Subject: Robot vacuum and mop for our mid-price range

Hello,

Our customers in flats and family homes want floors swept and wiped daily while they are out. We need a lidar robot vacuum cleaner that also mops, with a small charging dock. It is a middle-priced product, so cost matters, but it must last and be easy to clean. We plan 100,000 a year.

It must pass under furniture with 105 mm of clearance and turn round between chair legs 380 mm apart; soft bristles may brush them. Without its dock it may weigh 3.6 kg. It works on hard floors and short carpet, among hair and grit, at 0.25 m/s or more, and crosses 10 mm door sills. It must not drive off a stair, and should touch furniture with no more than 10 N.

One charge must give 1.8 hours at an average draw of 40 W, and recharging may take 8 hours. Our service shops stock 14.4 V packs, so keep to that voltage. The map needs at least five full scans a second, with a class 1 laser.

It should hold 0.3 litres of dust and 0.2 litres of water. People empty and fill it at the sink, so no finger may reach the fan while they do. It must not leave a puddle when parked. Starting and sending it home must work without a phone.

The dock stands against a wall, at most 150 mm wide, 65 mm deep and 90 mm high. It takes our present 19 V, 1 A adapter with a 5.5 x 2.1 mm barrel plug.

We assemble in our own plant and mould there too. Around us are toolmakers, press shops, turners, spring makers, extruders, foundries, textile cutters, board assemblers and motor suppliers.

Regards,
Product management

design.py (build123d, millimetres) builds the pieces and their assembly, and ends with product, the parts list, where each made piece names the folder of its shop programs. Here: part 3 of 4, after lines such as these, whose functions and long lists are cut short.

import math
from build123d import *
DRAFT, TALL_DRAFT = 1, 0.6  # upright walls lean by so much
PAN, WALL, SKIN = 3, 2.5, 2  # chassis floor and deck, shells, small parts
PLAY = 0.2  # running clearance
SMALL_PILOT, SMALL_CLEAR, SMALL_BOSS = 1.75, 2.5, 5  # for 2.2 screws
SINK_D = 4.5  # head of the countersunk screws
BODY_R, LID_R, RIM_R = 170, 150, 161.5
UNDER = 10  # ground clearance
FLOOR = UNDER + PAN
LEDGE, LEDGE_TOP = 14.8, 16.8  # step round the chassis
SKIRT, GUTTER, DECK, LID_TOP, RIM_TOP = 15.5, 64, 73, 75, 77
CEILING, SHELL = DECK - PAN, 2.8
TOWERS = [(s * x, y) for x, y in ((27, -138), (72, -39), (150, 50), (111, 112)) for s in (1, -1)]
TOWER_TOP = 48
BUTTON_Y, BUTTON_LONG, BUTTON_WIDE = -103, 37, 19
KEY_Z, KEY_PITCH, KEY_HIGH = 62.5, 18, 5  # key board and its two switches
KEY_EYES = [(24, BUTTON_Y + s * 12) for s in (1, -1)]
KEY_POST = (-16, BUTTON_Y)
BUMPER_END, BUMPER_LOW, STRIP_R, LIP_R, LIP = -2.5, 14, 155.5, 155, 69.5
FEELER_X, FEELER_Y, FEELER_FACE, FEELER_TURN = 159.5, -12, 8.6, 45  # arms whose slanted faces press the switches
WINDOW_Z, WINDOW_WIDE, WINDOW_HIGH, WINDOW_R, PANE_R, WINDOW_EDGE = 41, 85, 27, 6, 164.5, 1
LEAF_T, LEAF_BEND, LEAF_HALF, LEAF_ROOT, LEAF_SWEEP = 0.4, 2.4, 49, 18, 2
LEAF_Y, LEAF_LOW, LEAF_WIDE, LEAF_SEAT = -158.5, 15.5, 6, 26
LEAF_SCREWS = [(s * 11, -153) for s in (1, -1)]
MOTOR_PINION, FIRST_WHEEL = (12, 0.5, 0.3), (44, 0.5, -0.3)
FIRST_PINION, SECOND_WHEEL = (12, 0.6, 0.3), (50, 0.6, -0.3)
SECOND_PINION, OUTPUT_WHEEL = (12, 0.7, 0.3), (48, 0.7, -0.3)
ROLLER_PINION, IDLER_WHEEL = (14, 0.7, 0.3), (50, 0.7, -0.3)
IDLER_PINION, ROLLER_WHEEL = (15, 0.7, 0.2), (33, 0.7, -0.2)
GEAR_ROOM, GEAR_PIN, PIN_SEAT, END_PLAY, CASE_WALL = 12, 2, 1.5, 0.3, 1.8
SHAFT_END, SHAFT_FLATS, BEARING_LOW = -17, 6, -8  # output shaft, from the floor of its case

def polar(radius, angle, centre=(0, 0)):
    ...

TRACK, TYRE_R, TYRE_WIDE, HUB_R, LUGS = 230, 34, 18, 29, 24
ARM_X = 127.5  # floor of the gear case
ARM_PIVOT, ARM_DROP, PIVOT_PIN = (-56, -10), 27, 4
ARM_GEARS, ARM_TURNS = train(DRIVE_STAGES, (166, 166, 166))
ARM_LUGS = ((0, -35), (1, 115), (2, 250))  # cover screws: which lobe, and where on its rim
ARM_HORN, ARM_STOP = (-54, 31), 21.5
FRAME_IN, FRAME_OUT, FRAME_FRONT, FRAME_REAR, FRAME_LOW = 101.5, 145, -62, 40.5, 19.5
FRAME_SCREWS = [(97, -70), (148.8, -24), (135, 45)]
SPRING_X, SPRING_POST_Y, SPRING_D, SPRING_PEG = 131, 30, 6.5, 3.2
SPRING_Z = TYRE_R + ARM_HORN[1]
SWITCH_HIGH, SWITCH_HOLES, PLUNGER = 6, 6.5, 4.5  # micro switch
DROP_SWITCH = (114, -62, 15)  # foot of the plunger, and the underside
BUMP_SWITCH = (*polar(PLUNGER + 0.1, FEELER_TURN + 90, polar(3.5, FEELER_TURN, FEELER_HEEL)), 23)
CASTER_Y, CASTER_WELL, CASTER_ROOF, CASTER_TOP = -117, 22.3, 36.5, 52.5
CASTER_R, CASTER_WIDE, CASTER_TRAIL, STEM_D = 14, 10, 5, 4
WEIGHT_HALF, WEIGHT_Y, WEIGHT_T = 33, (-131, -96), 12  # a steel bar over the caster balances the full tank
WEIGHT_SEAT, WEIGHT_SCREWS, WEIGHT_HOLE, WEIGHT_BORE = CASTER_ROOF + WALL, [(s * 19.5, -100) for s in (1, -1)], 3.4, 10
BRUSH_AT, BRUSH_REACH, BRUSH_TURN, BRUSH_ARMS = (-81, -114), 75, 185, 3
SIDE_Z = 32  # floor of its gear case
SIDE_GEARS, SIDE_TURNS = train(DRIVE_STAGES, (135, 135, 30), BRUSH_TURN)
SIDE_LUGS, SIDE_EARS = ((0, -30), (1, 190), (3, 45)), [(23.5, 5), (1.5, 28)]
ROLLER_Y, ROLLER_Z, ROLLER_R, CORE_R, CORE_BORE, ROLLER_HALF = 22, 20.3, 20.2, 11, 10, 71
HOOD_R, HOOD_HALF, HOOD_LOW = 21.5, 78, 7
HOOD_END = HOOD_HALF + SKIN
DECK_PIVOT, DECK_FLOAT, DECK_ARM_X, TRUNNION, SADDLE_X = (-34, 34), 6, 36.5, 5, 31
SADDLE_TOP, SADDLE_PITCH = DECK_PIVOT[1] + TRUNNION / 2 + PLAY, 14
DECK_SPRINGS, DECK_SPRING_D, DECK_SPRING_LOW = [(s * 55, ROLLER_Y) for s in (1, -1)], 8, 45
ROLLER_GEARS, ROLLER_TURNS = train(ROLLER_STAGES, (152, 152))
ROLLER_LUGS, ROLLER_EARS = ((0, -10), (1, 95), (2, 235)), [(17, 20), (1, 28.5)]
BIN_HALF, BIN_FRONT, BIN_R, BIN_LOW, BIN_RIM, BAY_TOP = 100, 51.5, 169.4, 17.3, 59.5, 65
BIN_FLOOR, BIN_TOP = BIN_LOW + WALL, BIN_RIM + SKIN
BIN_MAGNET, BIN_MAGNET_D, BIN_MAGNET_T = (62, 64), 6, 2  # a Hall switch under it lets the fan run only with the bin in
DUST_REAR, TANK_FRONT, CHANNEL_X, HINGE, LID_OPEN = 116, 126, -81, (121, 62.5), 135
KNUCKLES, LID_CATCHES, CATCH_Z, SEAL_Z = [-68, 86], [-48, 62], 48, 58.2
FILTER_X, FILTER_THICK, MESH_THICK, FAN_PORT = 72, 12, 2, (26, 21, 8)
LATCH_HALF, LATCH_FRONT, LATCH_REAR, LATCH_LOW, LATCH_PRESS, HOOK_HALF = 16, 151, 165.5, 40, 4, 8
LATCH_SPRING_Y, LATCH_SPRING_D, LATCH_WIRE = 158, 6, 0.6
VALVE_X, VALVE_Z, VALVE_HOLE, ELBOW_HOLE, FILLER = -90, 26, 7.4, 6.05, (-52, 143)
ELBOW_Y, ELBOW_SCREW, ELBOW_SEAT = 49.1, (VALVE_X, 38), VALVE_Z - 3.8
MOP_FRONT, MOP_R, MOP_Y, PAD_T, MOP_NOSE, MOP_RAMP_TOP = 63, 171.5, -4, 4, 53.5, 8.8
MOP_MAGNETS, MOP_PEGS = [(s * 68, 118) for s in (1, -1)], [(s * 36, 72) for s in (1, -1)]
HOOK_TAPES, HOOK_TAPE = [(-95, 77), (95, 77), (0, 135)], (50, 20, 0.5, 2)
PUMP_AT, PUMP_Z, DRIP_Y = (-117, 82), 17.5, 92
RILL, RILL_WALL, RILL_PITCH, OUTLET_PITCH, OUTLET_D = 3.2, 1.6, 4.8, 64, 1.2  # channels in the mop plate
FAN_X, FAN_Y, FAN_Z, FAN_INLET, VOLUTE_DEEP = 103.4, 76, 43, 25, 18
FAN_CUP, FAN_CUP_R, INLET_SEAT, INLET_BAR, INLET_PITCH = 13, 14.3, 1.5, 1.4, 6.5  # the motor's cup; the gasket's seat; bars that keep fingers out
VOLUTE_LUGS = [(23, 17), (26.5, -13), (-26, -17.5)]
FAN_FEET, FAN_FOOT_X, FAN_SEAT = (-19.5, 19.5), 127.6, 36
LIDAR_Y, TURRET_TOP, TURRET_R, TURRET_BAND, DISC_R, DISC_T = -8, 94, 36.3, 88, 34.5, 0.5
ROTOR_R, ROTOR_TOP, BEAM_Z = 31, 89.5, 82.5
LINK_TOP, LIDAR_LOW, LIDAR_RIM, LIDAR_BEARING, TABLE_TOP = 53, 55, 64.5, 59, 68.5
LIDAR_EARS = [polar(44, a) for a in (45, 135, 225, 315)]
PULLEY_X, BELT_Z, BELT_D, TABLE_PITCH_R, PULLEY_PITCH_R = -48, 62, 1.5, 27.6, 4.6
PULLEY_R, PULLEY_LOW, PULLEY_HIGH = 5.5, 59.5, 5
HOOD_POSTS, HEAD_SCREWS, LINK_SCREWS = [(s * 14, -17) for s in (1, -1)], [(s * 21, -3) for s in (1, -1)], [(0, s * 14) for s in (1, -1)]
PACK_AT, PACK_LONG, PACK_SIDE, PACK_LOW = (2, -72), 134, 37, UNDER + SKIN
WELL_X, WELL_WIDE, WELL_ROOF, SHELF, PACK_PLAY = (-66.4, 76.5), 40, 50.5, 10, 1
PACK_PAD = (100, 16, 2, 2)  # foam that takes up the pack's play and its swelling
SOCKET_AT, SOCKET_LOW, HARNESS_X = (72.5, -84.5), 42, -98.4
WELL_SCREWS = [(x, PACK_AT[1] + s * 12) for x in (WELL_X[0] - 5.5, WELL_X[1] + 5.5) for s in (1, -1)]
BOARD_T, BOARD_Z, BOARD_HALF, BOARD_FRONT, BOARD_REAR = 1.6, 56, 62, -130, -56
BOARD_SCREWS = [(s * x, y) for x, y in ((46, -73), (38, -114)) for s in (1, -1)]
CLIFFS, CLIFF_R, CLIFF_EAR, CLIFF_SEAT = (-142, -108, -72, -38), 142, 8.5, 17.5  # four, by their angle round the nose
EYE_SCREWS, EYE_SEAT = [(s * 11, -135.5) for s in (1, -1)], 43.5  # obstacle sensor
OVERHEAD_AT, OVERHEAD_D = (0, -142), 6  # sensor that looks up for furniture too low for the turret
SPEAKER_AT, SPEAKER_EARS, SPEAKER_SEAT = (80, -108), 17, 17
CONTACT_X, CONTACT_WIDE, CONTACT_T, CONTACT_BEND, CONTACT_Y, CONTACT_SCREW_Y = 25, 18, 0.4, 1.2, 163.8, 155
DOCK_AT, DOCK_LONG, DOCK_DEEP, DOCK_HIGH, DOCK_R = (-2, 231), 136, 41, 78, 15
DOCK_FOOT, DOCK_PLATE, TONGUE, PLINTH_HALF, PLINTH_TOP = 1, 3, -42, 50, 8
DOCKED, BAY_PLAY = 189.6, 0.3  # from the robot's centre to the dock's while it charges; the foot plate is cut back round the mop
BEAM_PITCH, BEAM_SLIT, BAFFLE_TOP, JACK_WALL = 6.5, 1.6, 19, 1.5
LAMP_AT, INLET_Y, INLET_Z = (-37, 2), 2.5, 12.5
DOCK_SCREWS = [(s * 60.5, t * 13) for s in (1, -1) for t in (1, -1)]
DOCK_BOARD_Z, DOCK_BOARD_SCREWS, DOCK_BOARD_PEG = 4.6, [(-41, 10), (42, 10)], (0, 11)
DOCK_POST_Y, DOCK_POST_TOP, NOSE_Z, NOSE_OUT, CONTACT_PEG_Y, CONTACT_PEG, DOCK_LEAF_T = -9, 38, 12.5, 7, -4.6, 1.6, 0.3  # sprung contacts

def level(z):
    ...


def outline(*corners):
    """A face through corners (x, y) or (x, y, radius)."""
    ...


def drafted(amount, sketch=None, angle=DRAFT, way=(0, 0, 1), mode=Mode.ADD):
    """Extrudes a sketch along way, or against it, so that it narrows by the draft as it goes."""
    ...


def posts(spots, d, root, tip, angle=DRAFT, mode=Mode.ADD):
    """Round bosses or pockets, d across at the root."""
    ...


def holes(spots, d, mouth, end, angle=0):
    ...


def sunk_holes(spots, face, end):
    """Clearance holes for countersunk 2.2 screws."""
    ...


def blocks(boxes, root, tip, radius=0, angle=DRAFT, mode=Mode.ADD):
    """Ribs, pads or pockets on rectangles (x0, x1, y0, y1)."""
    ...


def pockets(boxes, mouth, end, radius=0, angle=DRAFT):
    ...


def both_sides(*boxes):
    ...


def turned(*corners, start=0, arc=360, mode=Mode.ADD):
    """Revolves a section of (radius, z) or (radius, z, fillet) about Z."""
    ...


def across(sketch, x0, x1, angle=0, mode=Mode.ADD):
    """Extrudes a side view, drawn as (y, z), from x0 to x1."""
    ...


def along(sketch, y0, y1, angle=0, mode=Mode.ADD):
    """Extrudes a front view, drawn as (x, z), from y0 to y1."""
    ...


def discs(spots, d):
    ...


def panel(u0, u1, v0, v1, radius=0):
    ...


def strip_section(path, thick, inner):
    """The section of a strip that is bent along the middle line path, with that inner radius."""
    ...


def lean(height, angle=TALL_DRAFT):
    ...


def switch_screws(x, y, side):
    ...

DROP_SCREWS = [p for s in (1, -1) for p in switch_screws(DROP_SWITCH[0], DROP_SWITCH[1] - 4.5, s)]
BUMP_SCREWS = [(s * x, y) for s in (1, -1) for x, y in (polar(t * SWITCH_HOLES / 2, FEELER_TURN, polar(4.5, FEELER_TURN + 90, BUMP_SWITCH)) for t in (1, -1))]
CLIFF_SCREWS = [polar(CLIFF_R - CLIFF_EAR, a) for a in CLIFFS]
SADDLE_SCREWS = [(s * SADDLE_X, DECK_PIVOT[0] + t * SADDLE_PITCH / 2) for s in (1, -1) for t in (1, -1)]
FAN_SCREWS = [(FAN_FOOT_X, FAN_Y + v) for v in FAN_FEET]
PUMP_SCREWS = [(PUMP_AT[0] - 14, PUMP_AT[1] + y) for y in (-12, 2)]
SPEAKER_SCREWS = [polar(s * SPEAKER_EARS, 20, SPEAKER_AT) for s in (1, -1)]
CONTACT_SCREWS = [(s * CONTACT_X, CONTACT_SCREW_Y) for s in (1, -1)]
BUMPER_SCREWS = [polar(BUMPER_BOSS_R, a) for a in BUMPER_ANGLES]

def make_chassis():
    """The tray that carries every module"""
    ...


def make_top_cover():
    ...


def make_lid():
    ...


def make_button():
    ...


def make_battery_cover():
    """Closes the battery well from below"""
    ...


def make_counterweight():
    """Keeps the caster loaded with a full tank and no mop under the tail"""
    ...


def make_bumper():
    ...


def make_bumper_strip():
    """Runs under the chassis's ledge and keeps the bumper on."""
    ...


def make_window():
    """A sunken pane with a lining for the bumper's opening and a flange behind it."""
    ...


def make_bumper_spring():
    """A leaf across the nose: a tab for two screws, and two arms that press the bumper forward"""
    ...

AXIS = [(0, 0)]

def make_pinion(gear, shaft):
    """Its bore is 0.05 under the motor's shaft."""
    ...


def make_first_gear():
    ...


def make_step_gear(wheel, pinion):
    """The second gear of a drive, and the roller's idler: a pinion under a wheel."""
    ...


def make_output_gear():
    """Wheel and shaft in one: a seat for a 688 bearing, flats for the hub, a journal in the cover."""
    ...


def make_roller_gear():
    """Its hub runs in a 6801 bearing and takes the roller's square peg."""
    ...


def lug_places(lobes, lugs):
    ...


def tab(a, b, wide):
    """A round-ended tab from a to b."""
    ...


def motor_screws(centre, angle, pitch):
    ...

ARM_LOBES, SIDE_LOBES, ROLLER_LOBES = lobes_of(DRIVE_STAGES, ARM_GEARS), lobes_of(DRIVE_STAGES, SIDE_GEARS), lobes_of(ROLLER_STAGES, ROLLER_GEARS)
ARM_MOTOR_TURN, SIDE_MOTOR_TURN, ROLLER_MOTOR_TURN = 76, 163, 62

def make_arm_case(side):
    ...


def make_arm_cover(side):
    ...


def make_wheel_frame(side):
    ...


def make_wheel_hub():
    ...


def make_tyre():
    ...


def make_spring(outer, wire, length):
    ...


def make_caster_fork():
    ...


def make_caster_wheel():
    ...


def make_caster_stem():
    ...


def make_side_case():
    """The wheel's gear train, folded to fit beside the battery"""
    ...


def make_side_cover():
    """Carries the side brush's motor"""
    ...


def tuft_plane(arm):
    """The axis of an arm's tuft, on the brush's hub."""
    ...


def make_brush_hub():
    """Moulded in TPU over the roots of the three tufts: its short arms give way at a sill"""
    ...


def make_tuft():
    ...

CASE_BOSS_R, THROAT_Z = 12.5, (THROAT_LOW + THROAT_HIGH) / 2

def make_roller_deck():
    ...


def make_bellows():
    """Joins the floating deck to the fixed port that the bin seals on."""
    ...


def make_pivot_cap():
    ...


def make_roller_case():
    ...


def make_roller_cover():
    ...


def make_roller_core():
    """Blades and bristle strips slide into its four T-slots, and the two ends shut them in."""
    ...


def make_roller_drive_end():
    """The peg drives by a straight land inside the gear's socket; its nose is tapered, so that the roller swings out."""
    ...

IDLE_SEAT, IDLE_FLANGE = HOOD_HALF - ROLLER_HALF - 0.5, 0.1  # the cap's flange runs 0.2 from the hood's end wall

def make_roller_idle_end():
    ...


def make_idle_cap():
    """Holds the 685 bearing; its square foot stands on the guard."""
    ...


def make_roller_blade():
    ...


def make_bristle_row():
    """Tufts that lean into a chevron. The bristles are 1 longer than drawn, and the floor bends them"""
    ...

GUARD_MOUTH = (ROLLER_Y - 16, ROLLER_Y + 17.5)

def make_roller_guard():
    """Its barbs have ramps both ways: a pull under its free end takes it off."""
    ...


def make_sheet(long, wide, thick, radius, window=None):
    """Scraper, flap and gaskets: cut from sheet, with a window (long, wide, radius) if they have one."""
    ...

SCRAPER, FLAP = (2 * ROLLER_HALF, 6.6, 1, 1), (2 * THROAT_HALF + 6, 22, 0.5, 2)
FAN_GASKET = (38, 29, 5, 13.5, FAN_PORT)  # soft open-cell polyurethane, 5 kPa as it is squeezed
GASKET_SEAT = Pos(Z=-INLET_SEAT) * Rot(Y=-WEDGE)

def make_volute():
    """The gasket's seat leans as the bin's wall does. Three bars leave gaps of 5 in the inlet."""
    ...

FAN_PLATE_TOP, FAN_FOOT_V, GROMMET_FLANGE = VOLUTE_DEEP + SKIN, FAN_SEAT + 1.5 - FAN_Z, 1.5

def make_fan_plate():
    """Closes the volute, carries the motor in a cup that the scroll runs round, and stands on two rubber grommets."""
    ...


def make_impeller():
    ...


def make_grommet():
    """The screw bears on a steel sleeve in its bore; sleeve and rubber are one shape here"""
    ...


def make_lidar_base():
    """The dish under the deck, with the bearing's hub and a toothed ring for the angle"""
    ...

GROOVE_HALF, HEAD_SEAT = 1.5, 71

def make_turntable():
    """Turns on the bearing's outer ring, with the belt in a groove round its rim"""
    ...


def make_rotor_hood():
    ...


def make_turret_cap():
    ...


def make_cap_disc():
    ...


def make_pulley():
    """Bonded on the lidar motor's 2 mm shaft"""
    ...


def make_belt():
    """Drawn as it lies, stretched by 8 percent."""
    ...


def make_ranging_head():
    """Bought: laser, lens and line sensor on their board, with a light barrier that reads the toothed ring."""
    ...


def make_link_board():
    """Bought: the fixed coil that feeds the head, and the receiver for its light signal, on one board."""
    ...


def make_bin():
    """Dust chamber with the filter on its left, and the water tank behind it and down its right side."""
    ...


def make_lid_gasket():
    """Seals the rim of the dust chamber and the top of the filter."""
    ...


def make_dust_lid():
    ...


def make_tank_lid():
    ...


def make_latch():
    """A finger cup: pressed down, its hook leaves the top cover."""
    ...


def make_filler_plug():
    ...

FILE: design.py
def make_filter():
    """Bought: pleated media in a frame. Its foam edging, which seals on the chamber's walls, is left off"""
    y0, y1, pleats = BIN_FRONT + WALL + 0.6, DUST_REAR - 0.6, 28
    with BuildPart() as cassette:
        blocks([(FILTER_X, FILTER_X + FILTER_THICK, y0, y1)], BIN_FLOOR, SEAL_Z, angle=0)
        across(panel(y0 + 2, y1 - 2, BIN_FLOOR + 2, SEAL_Z - 2), FILTER_X, FILTER_X + FILTER_THICK, mode=Mode.SUBTRACT)
        fold = [(FILTER_X + 1 + (k % 2) * (FILTER_THICK - 4), y0 + 1 + (y1 - y0 - 2) * k / pleats) for k in range(pleats + 1)]
        extrude(level(BIN_FLOOR + 1) * outline(*fold, *[(x + 2, y) for x, y in reversed(fold)]), SEAL_Z - BIN_FLOOR - 2, dir=(0, 0, 1))
    return cassette.part


def make_mesh():
    """Bought: nylon mesh in a frame of six panes."""
    y0, y1 = BIN_FRONT + WALL + 0.6, DUST_REAR - 0.6
    with BuildPart() as screen:
        blocks([(FILTER_X - MESH_THICK, FILTER_X, y0, y1)], BIN_FLOOR, SEAL_Z, angle=0)
        with BuildSketch(Plane.YZ.offset(FILTER_X - MESH_THICK)):
            with Locations(((y0 + y1) / 2, (BIN_FLOOR + SEAL_Z) / 2)), GridLocations(19, 18, 3, 2):
                Rectangle(17, 16)
        extrude(amount=MESH_THICK - 0.4, mode=Mode.SUBTRACT)
    return screen.part


def mop_plan(inset, front=MOP_FRONT):
    radius = MOP_R - inset
    half = math.sqrt(radius**2 - (front - MOP_Y) ** 2)
    with BuildSketch() as plan:
        with BuildLine():
            Line((-half, front), (half, front))
            ThreePointArc((half, front), (0, MOP_Y + radius), (-half, front))
        make_face()
        fillet(plan.vertices(), 7 - inset)
    return plan.sketch


MOP_OUTLETS = [((k - 1.5) * OUTLET_PITCH, DRIP_Y + 2 * RILL_PITCH) for k in range(4)]


def rills(grow):
    """The water runs to the middle and forks twice, so that its ways to the four outlets are equally long."""
    half, (feed, fork, last) = RILL / 2 + grow, (DRIP_Y + k * RILL_PITCH for k in range(3))
    runs = [(PUMP_AT[0], 0, feed, feed), (0, 0, feed, fork), (-OUTLET_PITCH, OUTLET_PITCH, fork, fork), (PUMP_AT[0] - 2, PUMP_AT[0] + 2, feed - 2, feed + 2)]
    runs += [run for x in (-OUTLET_PITCH, OUTLET_PITCH) for run in ((x, x, fork, last), (x - OUTLET_PITCH / 2, x + OUTLET_PITCH / 2, last, last))]
    return [(x0 - half, x1 + half, y0 - half, y1 + half) for x0, x1, y0, y1 in runs]


def make_mop_plate():
    """Hangs under the tail on two magnets and two pegs; its nose is a ramp that lifts it over a sill."""
    top, rim = PAD_T + WALL, UNDER - 0.2
    with BuildPart() as plate:
        drafted(rim - PAD_T, level(PAD_T) * mop_plan(3.5, MOP_NOSE))
        across(outline((MOP_NOSE, PAD_T), (MOP_FRONT, PAD_T), (MOP_NOSE, MOP_RAMP_TOP)), -BODY_R, BODY_R, mode=Mode.SUBTRACT)
        with BuildPart(mode=Mode.SUBTRACT):
            drafted(top - rim, level(rim) * mop_plan(5.8, MOP_NOSE + 3))
            across(outline((MOP_NOSE + 3, top), (MOP_FRONT + 0.5, top), (MOP_NOSE + 3, rim)), -BODY_R, BODY_R, mode=Mode.SUBTRACT)
        blocks([(x - 0.9, x + 0.9, MOP_FRONT - 2, MOP_Y + math.sqrt((MOP_R - 5) ** 2 - x * x)) for x in (-107, -85, -50, -18, 18, 50, 85, 107)], top, rim - 0.3, angle=0)
        blocks(rills(RILL_WALL + 0.1), top, rim)
        pockets(rills(0), rim, top)
        posts(MOP_MAGNETS, 13.4, top, UNDER)
        holes(MOP_MAGNETS, 10.1, UNDER, UNDER - 3)
        posts(MOP_PEGS, 5.2, top, FLOOR - 0.3)
        holes(MOP_PEGS, 2.2, FLOOR - 0.3, top, DRAFT)
        holes(MOP_OUTLETS, OUTLET_D, PAD_T, top)
    return plate.part


def make_mop_pad():
    with BuildPart() as pad:
        extrude(mop_plan(0), PAD_T, dir=(0, 0, 1))
    return pad.part


# ---- Contacts and boards
CONTACT_PATH = [(CONTACT_SCREW_Y - 4, LEDGE + CONTACT_T / 2), (CONTACT_Y + CONTACT_T / 2, LEDGE + CONTACT_T / 2), (CONTACT_Y + CONTACT_T / 2, UNDER)]
LEAD_HOLE, CONTACT_LEAD, DOCK_LEAD_Y = 1.2, (6, CONTACT_SCREW_Y - 1.5), CONTACT_PEG_Y + 3.5  # where the leads are soldered


def make_charge_contact():
    with BuildPart() as contact:
        across(strip_section(CONTACT_PATH, CONTACT_T, CONTACT_BEND), -CONTACT_WIDE / 2, CONTACT_WIDE / 2)
        holes([(0, CONTACT_SCREW_Y)], SMALL_CLEAR, LEDGE, LEDGE + CONTACT_T)
        holes([CONTACT_LEAD], LEAD_HOLE, LEDGE, LEDGE + CONTACT_T)
    return contact.part


LEAF_CONTACT_WIDE, LEAF_CONTACT_Y = 8, -17.45
LEAF_CONTACT_PATH = [(CONTACT_PEG_Y + 5.5, DOCK_POST_TOP + DOCK_LEAF_T / 2), (LEAF_CONTACT_Y, DOCK_POST_TOP + DOCK_LEAF_T / 2), (LEAF_CONTACT_Y, NOSE_Z + 3),
                     (-DOCK_DEEP / 2 - NOSE_OUT, NOSE_Z + 3), (-DOCK_DEEP / 2 - NOSE_OUT, NOSE_Z - 3)]


def make_dock_contact():
    """A leaf that hangs from a post, presses on the shell, and gives as the robot backs onto it."""
    with BuildPart() as contact:
        across(strip_section(LEAF_CONTACT_PATH, DOCK_LEAF_T, CONTACT_BEND), -LEAF_CONTACT_WIDE / 2, LEAF_CONTACT_WIDE / 2)
        holes([(0, DOCK_POST_Y)], SMALL_CLEAR, DOCK_POST_TOP, DOCK_POST_TOP + DOCK_LEAF_T)
        holes([(0, CONTACT_PEG_Y)], CONTACT_PEG + 0.1, DOCK_POST_TOP, DOCK_POST_TOP + DOCK_LEAF_T)
        holes([(0, DOCK_LEAD_Y)], LEAD_HOLE, DOCK_POST_TOP, DOCK_POST_TOP + DOCK_LEAF_T)
    return contact.part


BOARD_HOLE = 2.4
MAIN_EDGE = [(-BOARD_HALF, BOARD_REAR), (-BOARD_HALF, BOARD_FRONT + 4), (-BOARD_HALF + 4, BOARD_FRONT), (BOARD_HALF - 4, BOARD_FRONT), (BOARD_HALF, BOARD_FRONT + 4), (BOARD_HALF, BOARD_REAR)]
KEY_EDGE = [(-21, BUTTON_Y - 17), (29, BUTTON_Y - 17), (29, BUTTON_Y + 17), (-21, BUTTON_Y + 17)]
DOCK_EDGE = [(-46, -2.5), (63.5, -2.5), (63.5, 9.5), (55, 9.5, 1), (50, 15), (-46, 15)]


# The main board's plugs: where on the edge each lies, and the way that it faces
PLUGS = ({name: (BOARD_HALF, y, 0) for name, y in (("left wheel", -66), ("battery", SOCKET_AT[1]), ("left drop", -97), ("left bump", -104.2), ("speaker", -111.4), ("left outer cliff", -119.8))}
         | {name: (-BOARD_HALF, y, 180) for name, y in (("right wheel", -66), ("side brush", -82), ("right drop", -97), ("right bump", -104.2), ("right outer cliff", -119.8))}
         | {name: (x, BOARD_FRONT, 270) for name, x in (("left inner cliff", 46), ("keys", 14), ("obstacle", 0), ("overhead", -14), ("right inner cliff", -46))}
         | {name: (x, BOARD_REAR, 90) for name, x in (("roller", 43), ("fan", 26), ("bin", 15), ("lidar", 5.4), ("lidar motor", -7), ("charge", -20), ("receiver", -31), ("pump", -43))})
PH_PITCH = 2  # JST PH; the charge lead takes the outer two of three poles
KEY_PLUG, DOCK_PADS = (-15.5, BUTTON_Y - 17, 270), [(s * CONTACT_X, 6) for s in (1, -1)]


def make_board(edge, screws):
    with BuildPart() as board:
        extrude(outline(*edge), BOARD_T, dir=(0, 0, 1))
        holes(screws, BOARD_HOLE, 0, BOARD_T)
    return board.part


# ---- Dock
def dock_plan(inset):
    with BuildSketch() as plan:
        RectangleRounded(DOCK_LONG - 2 * inset, DOCK_DEEP - 2 * inset, DOCK_R - inset)
    return plan.sketch


DOCK_POSTS, DOCK_FEET, DOCK_WALL = [(s * CONTACT_X, DOCK_POST_Y) for s in (1, -1)], [(s * x, y) for s in (1, -1) for x, y in ((62, -25), (48, 12))], 3
SHELL_TOP = DOCK_HIGH - SKIN

def make_dock_base():
    half, front = DOCK_LONG / 2, -DOCK_DEEP / 2
    with BuildPart() as base:
        drafted(DOCK_PLATE - DOCK_FOOT, level(DOCK_FOOT) * outline((-half, TONGUE, 8), (half, TONGUE, 8), (half, -front, DOCK_R), (-half, -front, DOCK_R)), 0)
        with BuildPart():  # plinth under the contacts
            along(outline((-PLINTH_HALF - 9, DOCK_PLATE), (-PLINTH_HALF, PLINTH_TOP, 2), (PLINTH_HALF, PLINTH_TOP, 2), (PLINTH_HALF + 9, DOCK_PLATE)), front - 6, front + 4)
            blocks([(-80, 80, front - 3.6, 30)], DOCK_PLATE, PLINTH_TOP + 1, angle=8, mode=Mode.INTERSECT)
            drafted(10, level(DOCK_PLATE) * dock_plan(-0.1), TALL_DRAFT, mode=Mode.SUBTRACT)
        holes([(0, MOP_Y - DOCKED)], 2 * (MOP_R + BAY_PLAY), PLINTH_TOP + 1, DOCK_FOOT, TALL_DRAFT)
        # A baffle: its slit narrows the middle beam, and its wings keep each side beam on its own side
        wing, cheek = front + DOCK_WALL + 0.4, BEAM_PITCH / 2
        blocks(both_sides((cheek - 0.8, cheek + 0.8, wing, DOCK_EDGE[0][1] - 0.3), (BEAM_SLIT / 2, BEAM_PITCH, wing, wing + 1.6)), DOCK_PLATE, BAFFLE_TOP, angle=TALL_DRAFT)
        # Locating ribs and posts
        blocks([(-15, 15, s * (-front - DOCK_WALL - 0.1), s * (-front - DOCK_WALL - 1.5)) for s in (1, -1)], DOCK_PLATE, DOCK_PLATE + 2)
        posts(DOCK_POSTS, 6.8, DOCK_PLATE, DOCK_POST_TOP - 7, TALL_DRAFT)
        posts(DOCK_POSTS, SMALL_BOSS + 0.5, DOCK_POST_TOP - 7, DOCK_POST_TOP)
        blocks([(x - 1.3, x + 1.3, y + 2, CONTACT_PEG_Y + 1.5) for x, y in DOCK_POSTS], DOCK_PLATE, DOCK_POST_TOP, angle=TALL_DRAFT)
        posts([(x, CONTACT_PEG_Y) for x, _ in DOCK_POSTS], CONTACT_PEG, DOCK_POST_TOP, DOCK_POST_TOP + 1.2, 0)
        posts(DOCK_BOARD_SCREWS, SMALL_BOSS + 0.5, DOCK_PLATE, DOCK_BOARD_Z)
        posts([DOCK_BOARD_PEG], 4, DOCK_PLATE, DOCK_BOARD_Z)
        posts([DOCK_BOARD_PEG], BOARD_HOLE - PLAY, DOCK_BOARD_Z, DOCK_BOARD_Z + 2, 0)
        holes(DOCK_POSTS, 3.4, DOCK_FOOT, DOCK_POST_TOP - 8, TALL_DRAFT)
        holes(DOCK_POSTS, SMALL_PILOT, DOCK_POST_TOP, DOCK_POST_TOP - 8)
        sunk_holes(DOCK_BOARD_SCREWS, DOCK_FOOT, DOCK_BOARD_Z)
        sunk_holes(DOCK_SCREWS, DOCK_FOOT, DOCK_PLATE)
    return base.part


def contact_notches():
    with BuildPart() as notches:
        blocks([(x - LEAF_CONTACT_WIDE / 2 - 0.7, x + LEAF_CONTACT_WIDE / 2 + 0.7, -DOCK_DEEP / 2 - 1, -DOCK_DEEP / 2 + 4) for x, _ in DOCK_POSTS], DOCK_PLATE, NOSE_Z + 4.5)
    return notches.part


def jack_relief():
    """The jack reaches into the wall, so that its plug goes right home."""
    with BuildPart() as relief:
        blocks([(DOCK_LONG / 2 - 6, DOCK_LONG / 2 - JACK_WALL, INLET_Y - 5, INLET_Y + 5)], DOCK_PLATE, INLET_Z + 6, angle=TALL_DRAFT)
    return relief.part


def make_dock_shell():
    """A sleeve that lets the beacon's infrared through."""
    with BuildPart() as shell:
        drafted(SHELL_TOP - DOCK_PLATE, level(DOCK_PLATE) * (dock_plan(0) - dock_plan(DOCK_WALL)), TALL_DRAFT)
        posts(DOCK_SCREWS, SMALL_BOSS + 0.4, DOCK_PLATE, DOCK_PLATE + 8)
        holes(DOCK_SCREWS, SMALL_PILOT, DOCK_PLATE, DOCK_PLATE + 8)
        add(contact_notches(), mode=Mode.SUBTRACT)
        add(jack_relief(), mode=Mode.SUBTRACT)
        across(discs([(INLET_Y, INLET_Z)], 7), DOCK_LONG / 2 + 1, DOCK_LONG / 2 - 4, mode=Mode.SUBTRACT)  # for a 5.5 x 2.1 barrel plug
    return shell.part


LAMP_SEAT = DOCK_HIGH - 4.4


def make_dock_top():
    narrower = lean(SHELL_TOP - DOCK_PLATE)
    with BuildPart() as top:
        drafted(SKIN, level(SHELL_TOP) * dock_plan(narrower), 0)
        fillet(top.edges().group_by(Axis.Z)[-1], 0.6)
        drafted(-2.5, level(SHELL_TOP) * (dock_plan(DOCK_WALL - narrower + 0.05) - dock_plan(DOCK_WALL - narrower + 1.3)))  # spigot
        posts([LAMP_AT], 5.6, SHELL_TOP, LAMP_SEAT)
        holes([LAMP_AT], 3.05, LAMP_SEAT, DOCK_HIGH)
        holes([LAMP_AT], 4.4, DOCK_HIGH, DOCK_HIGH - 0.8, 45)
    return top.part


# ---- Bought parts
def make_pan_screw(d, long, head, high, point):
    with BuildPart() as screw:
        turned((0, -long), (0.1 * d if point else 0.38 * d, -long), (d / 2, -long + (0.8 if point else 0.12) * d), (d / 2, 0), (head / 2, 0), (head / 2, high, 0.42 * high), (0, high))
        pockets([(-0.27 * head, 0.27 * head, -0.3, 0.3), (-0.3, 0.3, -0.27 * head, 0.27 * head)], high, 0.35 * high, angle=0)
    return screw.part


def make_sunk_screw(d, long, head, point):
    with BuildPart() as screw:
        turned((0, -long), (0.1 * d if point else 0.4 * d, -long), (d / 2, -long + (0.8 if point else 0.1) * d), (d / 2, (d - head) / 2), (head / 2, 0), (0, 0))
        pockets([(-1.1, 1.1, -0.25, 0.25), (-0.25, 0.25, -1.1, 1.1)], 0, -0.7, angle=0)
    return screw.part


def make_nut():
    """ISO 4032 M2."""
    with BuildPart() as nut:
        with BuildSketch():
            RegularPolygon(2, 6, major_radius=False)
            Circle(1, mode=Mode.SUBTRACT)
        extrude(amount=1.6)
    return nut.part


def make_pin(d, long):
    """A knurl, where a pin has one, is left plain"""
    with BuildPart() as pin:
        Cylinder(d / 2, long, align=(Align.CENTER, Align.CENTER, Align.MIN))
        chamfer(pin.edges().filter_by(GeomType.CIRCLE), d / 10)
    return pin.part


def make_ring(bore, outside, wide):
    """Bearing rings, magnets and the lidar's turning coil."""
    with BuildPart() as ring:
        Cylinder(outside / 2, wide, align=(Align.CENTER, Align.CENTER, Align.MIN))
        if bore:
            holes(AXIS, bore, 0, wide)
    return ring.part


def make_foot():
    with BuildPart() as foot:
        turned((0, 0), (4, 0), (3.35, -DOCK_FOOT), (0, -DOCK_FOOT))
    return foot.part


def make_bearing(bore, split, outside, wide):
    return make_ring(bore, split, wide), make_ring(split + 0.4, outside, wide)


def make_motor(d, long, boss, shaft, pitch, screw, encoder=False):
    """A motor's can, its face on z = 0 and its body below; two tapped holes lie on X."""
    with BuildPart() as can:
        turned((shaft / 2 + 0.05, 1.5), (boss / 2, 1.5), (boss / 2, 0), (d / 2, 0, 1), (d / 2, -long, 0.5), (3.2, -long), (3.2, -long - 1.2), (shaft / 2 + 0.05, -long - 1.2),
               (shaft / 2 + 0.05, -long + 2), (0.3 * d, -long + 2), (0.3 * d, -4.5), (shaft / 2 + 0.05, -4.5))
        holes(motor_screws((0, 0), 0, pitch), screw, 0, -4)
        if encoder:  # Hall board with its socket
            posts(AXIS, d - 2, -long - 1.2, -long - 2.2, 0)
            holes(AXIS, shaft + 0.1, -long, -long - 3)
            blocks([(6.8, 10.3, -4, 4)], -long - 2.2, -long - 6.2, angle=0)
        else:
            blocks(both_sides((d / 2 - 3.4, d / 2 - 3, -0.8, 0.8)), -long, -long - 2, angle=0)
    return can.part


def make_rotor(d, long, shaft, out, encoder=False):
    with BuildPart() as rotor:
        posts(AXIS, shaft, -long - (5.6 if encoder else 1), out, 0)
        posts(AXIS, 0.6 * d - 0.6, -long + 2.1, -4.6, 0)
        if encoder:
            posts(AXIS, 12, -long - 3, -long - 5.6, 0)
    return rotor.part


def make_switch():
    with BuildPart() as switch:
        blocks([(-6.5, 6.5, -7, 0)], 0, SWITCH_HIGH, angle=0)
        along(discs([(0, SWITCH_HIGH / 2)], 2.1), 0, -6, mode=Mode.SUBTRACT)
        holes(switch_screws(0, -4.5, 1), 2.4, 0, SWITCH_HIGH)
    return switch.part


def make_plunger():
    with BuildPart() as plunger:
        along(discs([(0, SWITCH_HIGH / 2)], 2), -3, PLUNGER)
        fillet(plunger.edges().sort_by(Axis.Y)[-1], 0.7)
    return plunger.part


def make_cliff_sensor():
    with BuildPart() as sensor:
        blocks([(-4, 4, -9, 9)], UNDER + 0.2, CLIFF_SEAT + SKIN, 1, 0)
        drafted(SKIN, level(CLIFF_SEAT) * tab((0, 0), (-CLIFF_EAR, 0), 6), 0)
        blocks([(-2, 2, -4, 4)], CLIFF_SEAT + SKIN, CLIFF_SEAT + 4.5, angle=0)
        holes([(0, 4), (0, -4)], 4.5, UNDER, UNDER + 1.5)
        holes([(-CLIFF_EAR, 0)], SMALL_CLEAR, CLIFF_SEAT, CLIFF_SEAT + SKIN)
    return sensor.part


def make_obstacle_sensor():
    with BuildPart() as sensor:
        blocks([(-22, 22, -154, -143)], WINDOW_Z - 5, WINDOW_Z + 7, 1.5, 0)
        along(discs([(x, WINDOW_Z + 1) for x in (-15, 0, 15)], 7), -154, -155.5)
        for x, y in EYE_SCREWS:
            drafted(SKIN, level(EYE_SEAT) * tab((x, -146), (x, y), 6), 0)
        holes(EYE_SCREWS, SMALL_CLEAR, EYE_SEAT, EYE_SEAT + SKIN)
    return sensor.part


def make_overhead_sensor():
    """Its lens fills the holes in cover and lid."""
    with BuildPart() as sensor:
        blocks([(-5, 5, -4, 4)], 0, -3, 1, 0)
        posts(AXIS, OVERHEAD_D, 0, LID_TOP - CEILING - PLAY, 0)
    return sensor.part


def make_receiver():
    """Two eyes with a fin between them: which of them sees the dock gives its bearing."""
    with BuildPart() as receiver:
        blocks([(-5.95, 5.95, 153, 159), (-0.6, 0.6, 159, 166.5)], FLOOR, LEDGE_TOP, angle=0)
        along(discs([(s * 2.6, FLOOR + 2) for s in (1, -1)], 3.4), 159, 160.5)
    return receiver.part


def make_bin_sensor():
    with BuildPart() as sensor:
        blocks([(-5, 5, -4, 4)], 0, 3, 1, 0)
    return sensor.part


def make_speaker():
    with BuildPart() as speaker:
        turned((0, -1.5), (11.5, -3.5), (13, -3.5), (13, SKIN), (7, SKIN), (7, 5), (0, 5))
        drafted(SKIN, tab((-SPEAKER_EARS, 0), (SPEAKER_EARS, 0), 6), 0)
        holes([(s * SPEAKER_EARS, 0) for s in (1, -1)], SMALL_CLEAR, 0, SKIN)
    return speaker.part


def make_pump():
    x, y = PUMP_AT
    with BuildPart() as pump:
        blocks([(x - 10, x + 10, y - 18, y + 18)], PUMP_Z, PUMP_Z + 17, 2, 0)
        posts([(x, y + 6)], 17, PUMP_Z + 17, PUMP_Z + 32, 0)
        along(discs([(x, VALVE_Z)], 3), y - 18, y - 24)
        posts([(x, DRIP_Y)], 4, PUMP_Z, UNDER - 1, 0)
        holes([(x, DRIP_Y)], 2, UNDER - 1, PUMP_Z)
        for place in PUMP_SCREWS:
            drafted(SKIN, level(PUMP_Z) * tab((x, place[1]), place, 6), 0)
        holes(PUMP_SCREWS, SMALL_CLEAR, PUMP_Z, PUMP_Z + SKIN)
    return pump.part


def make_elbow():
    """A screw through its ear takes the bin's push on the probe."""
    ear = ELBOW_SCREW[1] - ELBOW_Y
    with BuildPart() as elbow:
        turned((0, -7.5), (3.5, -7.5), (3.5, 0), (3, 0), (3, 2.4), (1.5, 2.4), (1.5, 12), (1.15, 13), (0, 13))
        across(discs([(0, -4)], 3), 0, -10)
        along(tab((0, -7.5), (0, ear), 5), VALVE_Z - ELBOW_SEAT - SKIN, VALVE_Z - ELBOW_SEAT)
        along(discs([(0, ear)], SMALL_CLEAR), -4, 4, mode=Mode.SUBTRACT)
        holes(AXIS, 1.8, 13, -4.9)
        across(discs([(0, -4)], 1.6), 0, -10, mode=Mode.SUBTRACT)
    return elbow.part


def make_valve():
    """Sits in the tank's wall like a grommet. Its lips shut when the bin is out; they are drawn round, as the elbow's probe holds them open"""
    with BuildPart() as valve:
        turned((1.8, 0.1), (4.4, 0.1), (4.4, 0.85), (4, 0.85), (4, WALL + 0.1), (5.5, WALL + 0.1), (5.5, 3.8), (3, 3.8), (2.3, 9), (1.45, 9), (1.45, 3.8), (1.3, 1))
    return valve.part


def make_battery():
    """Three blades on its end slide into the socket as the pack goes up into its well."""
    x, y, top = SOCKET_AT[0] - PACK_AT[0], SOCKET_AT[1] - PACK_AT[1], SOCKET_LOW - PACK_LOW
    with BuildPart() as pack:
        across(panel(-PACK_SIDE / 2, PACK_SIDE / 2, 0, PACK_SIDE, 9), -PACK_LONG / 2, PACK_LONG / 2)
        blocks([(x - 6, x + 3, y - 5, y + 5)], top - 14, top, angle=0)
        blocks([(x - 1.5, x + 1.5, y + v - 0.4, y + v + 0.4) for v in (-3, 0, 3)], top, top + 6, angle=0)
    return pack.part


def make_battery_socket():
    with BuildPart() as socket:
        blocks([(-3.1, 3.1, -5.4, 5.4)], SOCKET_LOW, WELL_ROOF, 1, 0)
        blocks([(-2.45, 2.45, -4.45, 4.45)], WELL_ROOF, WELL_ROOF + WALL, 1, 0)
        pockets([(-1.9, 1.9, v - 0.4, v + 0.4) for v in (-3, 0, 3)], SOCKET_LOW, SOCKET_LOW + 7, angle=0)
    return socket.part


def make_lamp():
    with BuildPart() as lamp:
        turned((0, 0), (1.9, 0), (1.9, 1), (1.5, 1), (1.5, 5.16, 1.45), (0, 5.16))
        blocks(both_sides((1, 1.5, -0.25, 0.25)), 0, -4, angle=0)
    return lamp.part


# ---- Where the modules lie
SIDES, FLIP, TO_X = (1, -1), Rot(X=180), Rot(Y=90)
ARM = {s: Plane((s * ARM_X, 0, TYRE_R), (0, s, 0), (s, 0, 0)).location for s in SIDES}
SIDE_DRIVE, LIDAR, DOCK, CASTER = Pos(*BRUSH_AT, SIDE_Z), Pos(0, LIDAR_Y), Pos(DOCK_AT), Pos(0, CASTER_Y)
ROLLER = Plane((0, ROLLER_Y, ROLLER_Z), (0, 1, 0), (1, 0, 0)).location
ROLLER_DRIVE = ROLLER * Pos(Z=HOOD_END + SKIN)
ROLLER_IDLE = Plane((-ROLLER_HALF, ROLLER_Y, ROLLER_Z), (0, -1, 0), (-1, 0, 0)).location
FAN = Plane((FAN_X, FAN_Y, FAN_Z), (0, 1, 0), (1, 0, 0)).location
PINION_Z, ROLLER_PINION_Z, PIVOT_PIN_LONG = 1.5, 6.3, 45
SPRING_FROM, SPRING_TO = ARM_HORN[0] - 2.5, SPRING_POST_Y + 2.5  # its eyes lie round the pegs
DROP_AT = [Pos(s * DROP_SWITCH[0], *DROP_SWITCH[1:]) for s in SIDES]
BUMP_AT = [Pos(s * BUMP_SWITCH[0], *BUMP_SWITCH[1:]) * Rot(Z=s * (FEELER_TURN - 180)) for s in SIDES]


def at(spot, z=0, turn=0):
    return Pos(*spot, z) * Rot(Z=turn)


def on_arm(side, spot=(0, 0), z=0, turn=0):
    return ARM[side] * at((side * spot[0], spot[1]), z, turn if side > 0 else 180 - turn)


def facing_rear(x, y, z):
    return Plane((x, y, z), (1, 0, 0), (0, 1, 0)).location


if __name__ == "__main__":
    screw, long_screw, weight_screw = (make_pan_screw(2.9, long, 5.5, 2.4, True) for long in (9.5, 13, 19))
    short_screw, small_screw, slim_screw, switch_screw = (make_pan_screw(2.2, long, 4.2, 1.8, True) for long in (4.5, 6.5, 9.5, 13))
    sunk_screw, m2_sunk, m2_long, m2_nut = make_sunk_screw(2.2, 8, SINK_D, True), make_sunk_screw(2, 5, SINK_D, False), make_sunk_screw(2, 8, SINK_D, False), make_nut()
    m2_screw, m25_screw = make_pan_screw(2, 5, 4, 1.6, False), make_pan_screw(2.5, 5, 5, 2.1, False)
    output_gear, second_gear, first_gear, pinion = make_output_gear(), make_step_gear(SECOND_WHEEL, SECOND_PINION), make_first_gear(), make_pinion(MOTOR_PINION, 2)
    gear_pin, magnet, foot, grommet, pivot_cap = make_pin(GEAR_PIN, GEAR_ROOM + 2 * PIN_SEAT), make_ring(0, 10, 3), make_foot(), make_grommet(), make_pivot_cap()
    output_inner, output_outer = make_bearing(8, 10.6, 16, 5)
    drive_inner, drive_outer = make_bearing(12, 14.9, 21, 5)
    idle_inner, idle_outer = make_bearing(5, 6.9, 11, 5)
    lidar_inner, lidar_outer = make_bearing(20, 23.8, 32, 7)
    wheel_motor, wheel_rotor = make_motor(24.4, 31, 6.4, 2, 17, 2.5, True), make_rotor(24.4, 31, 2, SKIN + PINION_Z + 5, True)
    hub, tyre, pivot_pin, switch, plunger = make_wheel_hub(), make_tyre(), make_pin(PIVOT_PIN, PIVOT_PIN_LONG), make_switch(), make_plunger()
    suspension_spring, hinge_pin, hook_tape = make_spring(SPRING_D, 0.7, SPRING_TO - SPRING_FROM), make_pin(1.5, 14), make_sheet(*HOOK_TAPE)
    deck_spring = make_spring(DECK_SPRING_D, 0.6, CEILING - DECK_SPRING_LOW)
    tuft, blade, bristles, cliff_sensor, charge_contact, dock_contact = make_tuft(), make_roller_blade(), make_bristle_row(), make_cliff_sensor(), make_charge_contact(), make_dock_contact()
    side_motor_at = SIDE_DRIVE * at(SIDE_GEARS[3], GEAR_ROOM + SKIN, SIDE_MOTOR_TURN) * FLIP
    roller_motor_at = ROLLER_DRIVE * at(ROLLER_GEARS[2], -SKIN, ROLLER_MOTOR_TURN)
    fan_motor_at, lidar_motor_at = FAN * at((0, 0), FAN_CUP + SKIN, 90) * FLIP, LIDAR * at((PULLEY_X, 0), LIDAR_LOW, 90)
    output_places = [ARM[1], ARM[-1], SIDE_DRIVE]
    train_places = [[on_arm(1, ARM_GEARS[k], 0, ARM_TURNS[k]), on_arm(-1, ARM_GEARS[k], 0, ARM_TURNS[k]), SIDE_DRIVE * at(SIDE_GEARS[k], 0, SIDE_TURNS[k])] for k in range(4)]
    pin_places = [train_places[k][drive] for drive in range(3) for k in (1, 2)] + [ROLLER_DRIVE * at(ROLLER_GEARS[1])]
    lid_screw_places = ([on_arm(s, p) for s in SIDES for p in lug_places(ARM_LOBES, ARM_LUGS)] + [SIDE_DRIVE * at(p) for p in lug_places(SIDE_LOBES, SIDE_LUGS)]
                        + [ROLLER_DRIVE * at(p) for p in lug_places(ROLLER_LOBES, ROLLER_LUGS)])

    assembly = Compound(children=[
        Location() * make_chassis(),  # Chassis-1
        Location() * make_top_cover(),  # Top cover-1
        Location() * make_lid(),  # Lid-1
        Location() * make_button(),  # Button-1
        *[at(p, TOWER_TOP - WALL) * FLIP * screw for p in TOWERS],  # Cover screw
        Location() * make_bumper(),  # Bumper-1
        Location() * make_bumper_strip(),  # Bumper strip-1
        Location() * make_window(),  # Window-1
        *[at(p, BUMPER_LOW - SKIN) * FLIP * sunk_screw for p in BUMPER_SCREWS],  # Strip screw
        Location() * make_bumper_spring(),  # Bumper spring-1
        *[at(p, LEAF_SEAT + LEAF_T) * small_screw for p in LEAF_SCREWS],  # Leaf screw
        *[place * switch for place in DROP_AT + BUMP_AT],  # Switch
        *[place * plunger for place in DROP_AT + BUMP_AT],  # Plunger
        *[at(p, z + SWITCH_HIGH) * switch_screw for spots, z in ((DROP_SCREWS, DROP_SWITCH[2]), (BUMP_SCREWS, BUMP_SWITCH[2])) for p in spots],  # Switch screw

        Location() * make_wheel_frame(1),  # Left wheel frame-1
        Location() * make_wheel_frame(-1),  # Right wheel frame-1
        *[Pos(s * x, y, FRAME_LOW + WALL) * screw for s in SIDES for x, y in FRAME_SCREWS],  # Frame screw
        ARM[1] * make_arm_case(1),  # Left arm case-1
        ARM[-1] * make_arm_case(-1),  # Right arm case-1
        ARM[1] * make_arm_cover(1),  # Left arm cover-1
        ARM[-1] * make_arm_cover(-1),  # Right arm cover-1
        *[on_arm(s, ARM_PIVOT, (FRAME_IN + FRAME_OUT - PIVOT_PIN_LONG) / 2 - ARM_X) * pivot_pin for s in SIDES],  # Pivot pin
        *[facing_rear(s * SPRING_X, SPRING_FROM, SPRING_Z) * Rot(Z=90) * suspension_spring for s in SIDES],  # Suspension spring
        *[on_arm(s, ARM_GEARS[3], -SKIN, ARM_MOTOR_TURN) * wheel_motor for s in SIDES],  # Wheel motor
        *[on_arm(s, ARM_GEARS[3], -SKIN) * wheel_rotor for s in SIDES],  # Wheel rotor
        *[on_arm(s, p) * m25_screw for s in SIDES for p in motor_screws(ARM_GEARS[3], ARM_MOTOR_TURN, 17)],  # Wheel motor screw
        *[ARM[s] * hub for s in SIDES],  # Wheel hub
        *[ARM[s] * tyre for s in SIDES],  # Tyre

        *[place * output_gear for place in train_places[0]],  # Output gear
        *[place * second_gear for place in train_places[1]],  # Second gear
        *[place * first_gear for place in train_places[2]],  # First gear
        *[place * Pos(Z=PINION_Z) * pinion for place in train_places[3]],  # Motor pinion
        *[place * Pos(Z=-PIN_SEAT) * gear_pin for place in pin_places],  # Gear pin
        *[place * Pos(Z=BEARING_LOW) * output_inner for place in output_places],  # Output inner ring
        *[place * Pos(Z=BEARING_LOW) * output_outer for place in output_places],  # Output outer ring
        *[place * Pos(Z=SHAFT_END - SKIN) * FLIP * screw for place in output_places],  # Hub screw
        *[place * Pos(Z=GEAR_ROOM + SKIN) * sunk_screw for place in lid_screw_places],  # Gear case screw

        CASTER * make_caster_fork(),  # Caster fork-1
        CASTER * Pos(Z=CASTER_TOP + PLAY) * make_caster_stem(),  # Caster stem-1
        CASTER * Pos(0, CASTER_TRAIL, CASTER_R) * TO_X * make_caster_wheel(),  # Caster wheel-1
        CASTER * Pos(-8, CASTER_TRAIL, CASTER_R) * TO_X * make_pin(GEAR_PIN, 16),  # Caster axle-1
        Pos(Z=WEIGHT_SEAT) * make_counterweight(),  # Counterweight-1
        *[at(p, WEIGHT_SEAT + WEIGHT_T) * weight_screw for p in WEIGHT_SCREWS],  # Weight screw

        SIDE_DRIVE * make_side_case(),  # Side gear case-1
        SIDE_DRIVE * make_side_cover(),  # Side gear cover-1
        *[SIDE_DRIVE * at(p) * screw for p in SIDE_EARS],  # Side drive screw
        side_motor_at * make_motor(24.4, 19, 6.4, 2, 17, 2),  # Side motor-1
        side_motor_at * make_rotor(24.4, 19, 2, GEAR_ROOM + SKIN - PINION_Z),  # Side rotor-1
        *[side_motor_at * at(p, SKIN) * m2_screw for p in motor_screws((0, 0), 0, 17)],  # Side motor screw
        SIDE_DRIVE * Rot(Z=BRUSH_TURN) * make_brush_hub(),  # Brush hub-1
        *[SIDE_DRIVE * Rot(Z=BRUSH_TURN) * tuft_plane(arm) * tuft for arm in range(BRUSH_ARMS)],  # Tuft

        Location() * make_roller_deck(),  # Roller deck-1
        Location() * make_roller_guard(),  # Roller guard-1
        facing_rear(0, GUARD_MOUTH[1] - SCRAPER[2], HOOD_LOW - SCRAPER[1] / 2 - 0.2) * make_sheet(*SCRAPER),  # Scraper-1
        Location() * make_bellows(),  # Bellows-1
        *[at(p, DECK_SPRING_LOW) * deck_spring for p in DECK_SPRINGS],  # Deck spring
        *[Pos(s * SADDLE_X, DECK_PIVOT[0], SADDLE_TOP) * pivot_cap for s in SIDES],  # Pivot cap
        *[at(p, SADDLE_TOP + SKIN) * screw for p in SADDLE_SCREWS],  # Cap screw
        ROLLER_DRIVE * make_roller_case(),  # Roller gear case-1
        ROLLER_DRIVE * make_roller_cover(),  # Roller gear cover-1
        *[ROLLER_DRIVE * at(p) * small_screw for p in ROLLER_EARS],  # Roller drive screw
        roller_motor_at * make_motor(27.7, 38, 10, 2.3, 16, 2.5),  # Roller motor-1
        roller_motor_at * make_rotor(27.7, 38, 2.3, SKIN + ROLLER_PINION_Z + 5),  # Roller rotor-1
        *[roller_motor_at * at(p, SKIN) * m25_screw for p in motor_screws((0, 0), 0, 16)],  # Roller motor screw
        ROLLER_DRIVE * at(ROLLER_GEARS[2], ROLLER_PINION_Z, ROLLER_TURNS[2]) * make_pinion(ROLLER_PINION, 2.3),  # Roller pinion-1
        ROLLER_DRIVE * at(ROLLER_GEARS[1], 0, ROLLER_TURNS[1]) * make_step_gear(IDLER_WHEEL, IDLER_PINION),  # Idler gear-1
        ROLLER_DRIVE * make_roller_gear(),  # Roller gear-1
        ROLLER_DRIVE * Pos(Z=-5) * drive_inner,  # Drive inner ring-1
        ROLLER_DRIVE * Pos(Z=-5) * drive_outer,  # Drive outer ring-1
        ROLLER * make_roller_core(),  # Roller core-1
        ROLLER * Pos(Z=ROLLER_HALF) * make_roller_drive_end(),  # Roller drive end-1
        ROLLER_IDLE * make_roller_idle_end(),  # Roller idle end-1
        ROLLER_IDLE * Pos(Z=IDLE_SEAT) * make_idle_cap(),  # Idle cap-1
        ROLLER_IDLE * Pos(Z=IDLE_SEAT) * idle_inner,  # Idle inner ring-1
        ROLLER_IDLE * Pos(Z=IDLE_SEAT) * idle_outer,  # Idle outer ring-1
        *[ROLLER * Rot(Z=angle) * blade for angle in (0, 180)],  # Roller blade
        *[ROLLER * Rot(Z=angle) * bristles for angle in (90, 270)],  # Bristle row

        FAN * make_volute(),  # Volute-1
        FAN * make_fan_plate(),  # Fan plate-1
        FAN * make_impeller(),  # Impeller-1
        FAN * GASKET_SEAT * FLIP * make_sheet(*FAN_GASKET),  # Fan gasket-1
        fan_motor_at * make_motor(26, 19, 6.4, 3, 17, 2),  # Fan motor-1
        fan_motor_at * make_rotor(26, 19, 3, 10),  # Fan rotor-1
        *[fan_motor_at * at(p, SKIN) * m2_sunk for p in motor_screws((0, 0), 0, 17)],  # Fan motor screw
        *[FAN * at(p, FAN_PLATE_TOP) * small_screw for p in VOLUTE_LUGS],  # Volute screw
        *[at(p, FAN_SEAT) * grommet for p in FAN_SCREWS],  # Grommet
        *[at(p, FAN_SEAT + SKIN + 2 * GROMMET_FLANGE) * long_screw for p in FAN_SCREWS],  # Fan screw

        LIDAR * make_turret_cap(),  # Turret cap-1
        LIDAR * Pos(Z=TURRET_TOP - DISC_T) * make_cap_disc(),  # Cap disc-1
        LIDAR * make_lidar_base(),  # Lidar base-1
        *[LIDAR * at(p, LIDAR_RIM - SKIN) * FLIP * slim_screw for p in LIDAR_EARS],  # Lidar screw
        LIDAR * Pos(Z=LIDAR_BEARING) * lidar_inner,  # Lidar inner ring-1
        LIDAR * Pos(Z=LIDAR_BEARING) * lidar_outer,  # Lidar outer ring-1
        LIDAR * make_turntable(),  # Turntable-1
        LIDAR * Pos(Z=TABLE_TOP - SKIN - 3) * make_ring(6, 15.2, 3),  # Turning coil-1
        LIDAR * make_ranging_head(),  # Ranging head-1
        *[LIDAR * at(p, HEAD_SEAT + 1.2) * small_screw for p in HEAD_SCREWS],  # Head screw
        LIDAR * make_rotor_hood(),  # Rotor hood-1
        *[LIDAR * at(p, ROTOR_TOP) * sunk_screw for p in HOOD_POSTS],  # Hood screw
        LIDAR * make_link_board(),  # Lidar link-1
        *[LIDAR * at(p, LINK_TOP - 1.2) * FLIP * small_screw for p in LINK_SCREWS],  # Link screw
        lidar_motor_at * make_motor(24.4, 12, 6.4, 2, 17, 2),  # Lidar motor-1

        lidar_motor_at * make_rotor(24.4, 12, 2, PULLEY_LOW + PULLEY_HIGH - LIDAR_LOW),  # Lidar rotor-1
        *[lidar_motor_at * at(p, SKIN) * m2_screw for p in motor_screws((0, 0), 0, 17)],  # Lidar motor screw
        LIDAR * Pos(PULLEY_X, 0, PULLEY_LOW) * make_pulley(),  # Pulley-1
        LIDAR * Pos(Z=BELT_Z) * make_belt(),  # Belt-1

        Location() * make_bin(),  # Bin-1
        Location() * make_tank_lid(),  # Tank lid-1
        Location() * make_dust_lid(),  # Dust lid-1
        Pos(Z=BIN_RIM - 2) * make_lid_gasket(),  # Lid gasket-1
        *[Pos(x - 7, *HINGE) * TO_X * hinge_pin for x in KNUCKLES],  # Hinge pin
        Location() * make_latch(),  # Latch-1
        Pos(0, LATCH_SPRING_Y, BIN_FLOOR) * make_spring(LATCH_SPRING_D, LATCH_WIRE, LATCH_LOW - BIN_FLOOR),  # Latch spring-1
        at(FILLER, BIN_TOP) * make_filler_plug(),  # Filler plug-1
        facing_rear(0, BIN_FRONT + WALL + 0.15, THROAT_Z + 1) * Rot(X=TALL_DRAFT) * make_sheet(*FLAP),  # Flap-1
        Location() * make_filter(),  # Filter-1
        Location() * make_mesh(),  # Mesh-1
        facing_rear(VALVE_X, BIN_FRONT + 0.3, VALVE_Z) * make_valve(),  # Tank valve-1
        facing_rear(VALVE_X, ELBOW_Y, VALVE_Z) * make_elbow(),  # Elbow-1
        at(ELBOW_SCREW, ELBOW_SEAT + SKIN) * small_screw,  # Elbow screw-1
        at(BIN_MAGNET, BIN_LOW + PLAY) * make_ring(0, BIN_MAGNET_D, BIN_MAGNET_T),  # Bin magnet-1
        at(BIN_MAGNET, FLOOR) * make_bin_sensor(),  # Bin sensor-1
        Location() * make_pump(),  # Pump-1
        *[at(p, PUMP_Z + SKIN) * small_screw for p in PUMP_SCREWS],  # Pump screw
        Location() * make_mop_plate(),  # Mop plate-1
        Location() * make_mop_pad(),  # Mop pad-1
        *[at(p, PAD_T) * FLIP * hook_tape for p in HOOK_TAPES],  # Hook tape
        *[at(p, PAD_T - HOOK_TAPE[2]) * FLIP * hook_tape for p in HOOK_TAPES],  # Loop tape
        *[at(p, z) * magnet for z in (UNDER, UNDER - 3) for p in MOP_MAGNETS],  # Magnet

        at(PACK_AT, PACK_LOW) * make_battery(),  # Battery-1
        at(PACK_AT, WELL_ROOF) * FLIP * make_sheet(*PACK_PAD),  # Battery pad-1
        at(SOCKET_AT) * make_battery_socket(),  # Battery socket-1
        Location() * make_battery_cover(),  # Battery cover-1
        *[at(p, UNDER) * FLIP * sunk_screw for p in WELL_SCREWS],  # Battery screw
        Pos(Z=BOARD_Z) * make_board(MAIN_EDGE, BOARD_SCREWS),  # Main board-1
        *[at(p, BOARD_Z + BOARD_T) * small_screw for p in BOARD_SCREWS],  # Board screw
        Pos(Z=KEY_Z) * make_board(KEY_EDGE, KEY_EYES + [KEY_POST]),  # Key board-1
        *[at(p, KEY_Z) * FLIP * slim_screw for p in KEY_EYES + [KEY_POST]],  # Key board screw
        *[at(polar(CLIFF_R, angle), 0, angle) * cliff_sensor for angle in CLIFFS],  # Cliff sensor
        *[at(p, CLIFF_SEAT + SKIN) * small_screw for p in CLIFF_SCREWS],  # Cliff screw
        Location() * make_obstacle_sensor(),  # Obstacle sensor-1
        at(OVERHEAD_AT, CEILING) * make_overhead_sensor(),  # Overhead sensor-1
        *[at(p, EYE_SEAT + SKIN) * small_screw for p in EYE_SCREWS],  # Sensor screw
        Location() * make_receiver(),  # Receiver-1
        at(SPEAKER_AT, SPEAKER_SEAT, 20) * make_speaker(),  # Speaker-1
        *[at(p, SPEAKER_SEAT + SKIN) * small_screw for p in SPEAKER_SCREWS],  # Speaker screw
        *[Pos(s * CONTACT_X, 0) * charge_contact for s in SIDES],  # Charge contact
        *[at(p, LEDGE + CONTACT_T) * short_screw for p in CONTACT_SCREWS],  # Contact screw

        DOCK * make_dock_base(),  # Dock base-1
        DOCK * make_dock_shell(),  # Dock shell-1
        DOCK * make_dock_top(),  # Dock top-1
        *[DOCK * at(p, DOCK_FOOT) * FLIP * sunk_screw for p in DOCK_SCREWS],  # Dock screw
        DOCK * Pos(Z=DOCK_BOARD_Z) * make_board(DOCK_EDGE, DOCK_BOARD_SCREWS + [DOCK_BOARD_PEG]),  # Dock board-1
        *[DOCK * at(p, DOCK_FOOT) * FLIP * m2_long for p in DOCK_BOARD_SCREWS],  # Dock board screw
        *[DOCK * at(p, DOCK_BOARD_Z + BOARD_T) * m2_nut for p in DOCK_BOARD_SCREWS],  # Dock board nut
        *[DOCK * Pos(s * CONTACT_X, 0) * dock_contact for s in SIDES],  # Dock contact
        *[DOCK * at(p, DOCK_POST_TOP + DOCK_LEAF_T) * small_screw for p in DOCK_POSTS],  # Dock contact screw
        DOCK * at(LAMP_AT, LAMP_SEAT - 1) * make_lamp(),  # Lamp-1
        *[DOCK * at(p, DOCK_FOOT) * foot for p in DOCK_FEET],  # Foot
    ])

    X, Y, Z, NX, NY, NZ = [1, 0, 0], [0, 1, 0], [0, 0, 1], [-1, 0, 0], [0, -1, 0], [0, 0, -1]
    BLACK, GREY, INNER, NATURAL = "#232426 plastic", "#3a3b3e plastic", "#2b2c2e plastic", "#e8e4d8 plastic"

    def each(name, *numbers):
        return [f"{name}-{k}" for k in numbers]

    def first(name, count):
        return each(name, *range(1, count + 1))

    def made(material, finish, *names, **more):
        return {name: {"folder": name.lower().replace(" ", "_"), "material": material, "finish": finish, **more} for name in names}

    def stock(what, *names, **more):
        return {name: {"bought": what, **more} for name in names}

    def motor(what, can, rotor, grams, screw, pitch):
        holes = [{"male": False, "d": screw, "pitch": {2: 0.4, 2.5: 0.45}[screw], "from": [s * pitch / 2, 0, 0], "to": [s * pitch / 2, 0, -4]} for s in SIDES]
        return stock(what, can, material="steel", finish="zinc steel", grams=0.8 * grams, threads=holes) | stock(what, rotor, material="steel", finish="steel", grams=0.2 * grams)

    def point(place, z=0):
        return [round(v, 3) for v in (place * Pos(Z=z)).position]

    def hinge(name, on, place, axis, **more):
        return {"name": name, "type": "hinge", "on": on, "moves": name, "at": point(place), "axis": axis, **more}

    def slide(name, on, place, axis, travel, **more):
        return {"name": name, "type": "slide", "on": on, "moves": name, "at": point(place), "axis": axis, "range": travel, **more}

    def put(copies, way=Z, travel=30, **more):
        return {"put": [copies] if isinstance(copies, str) else copies, "from": way, "travel": travel, **more}
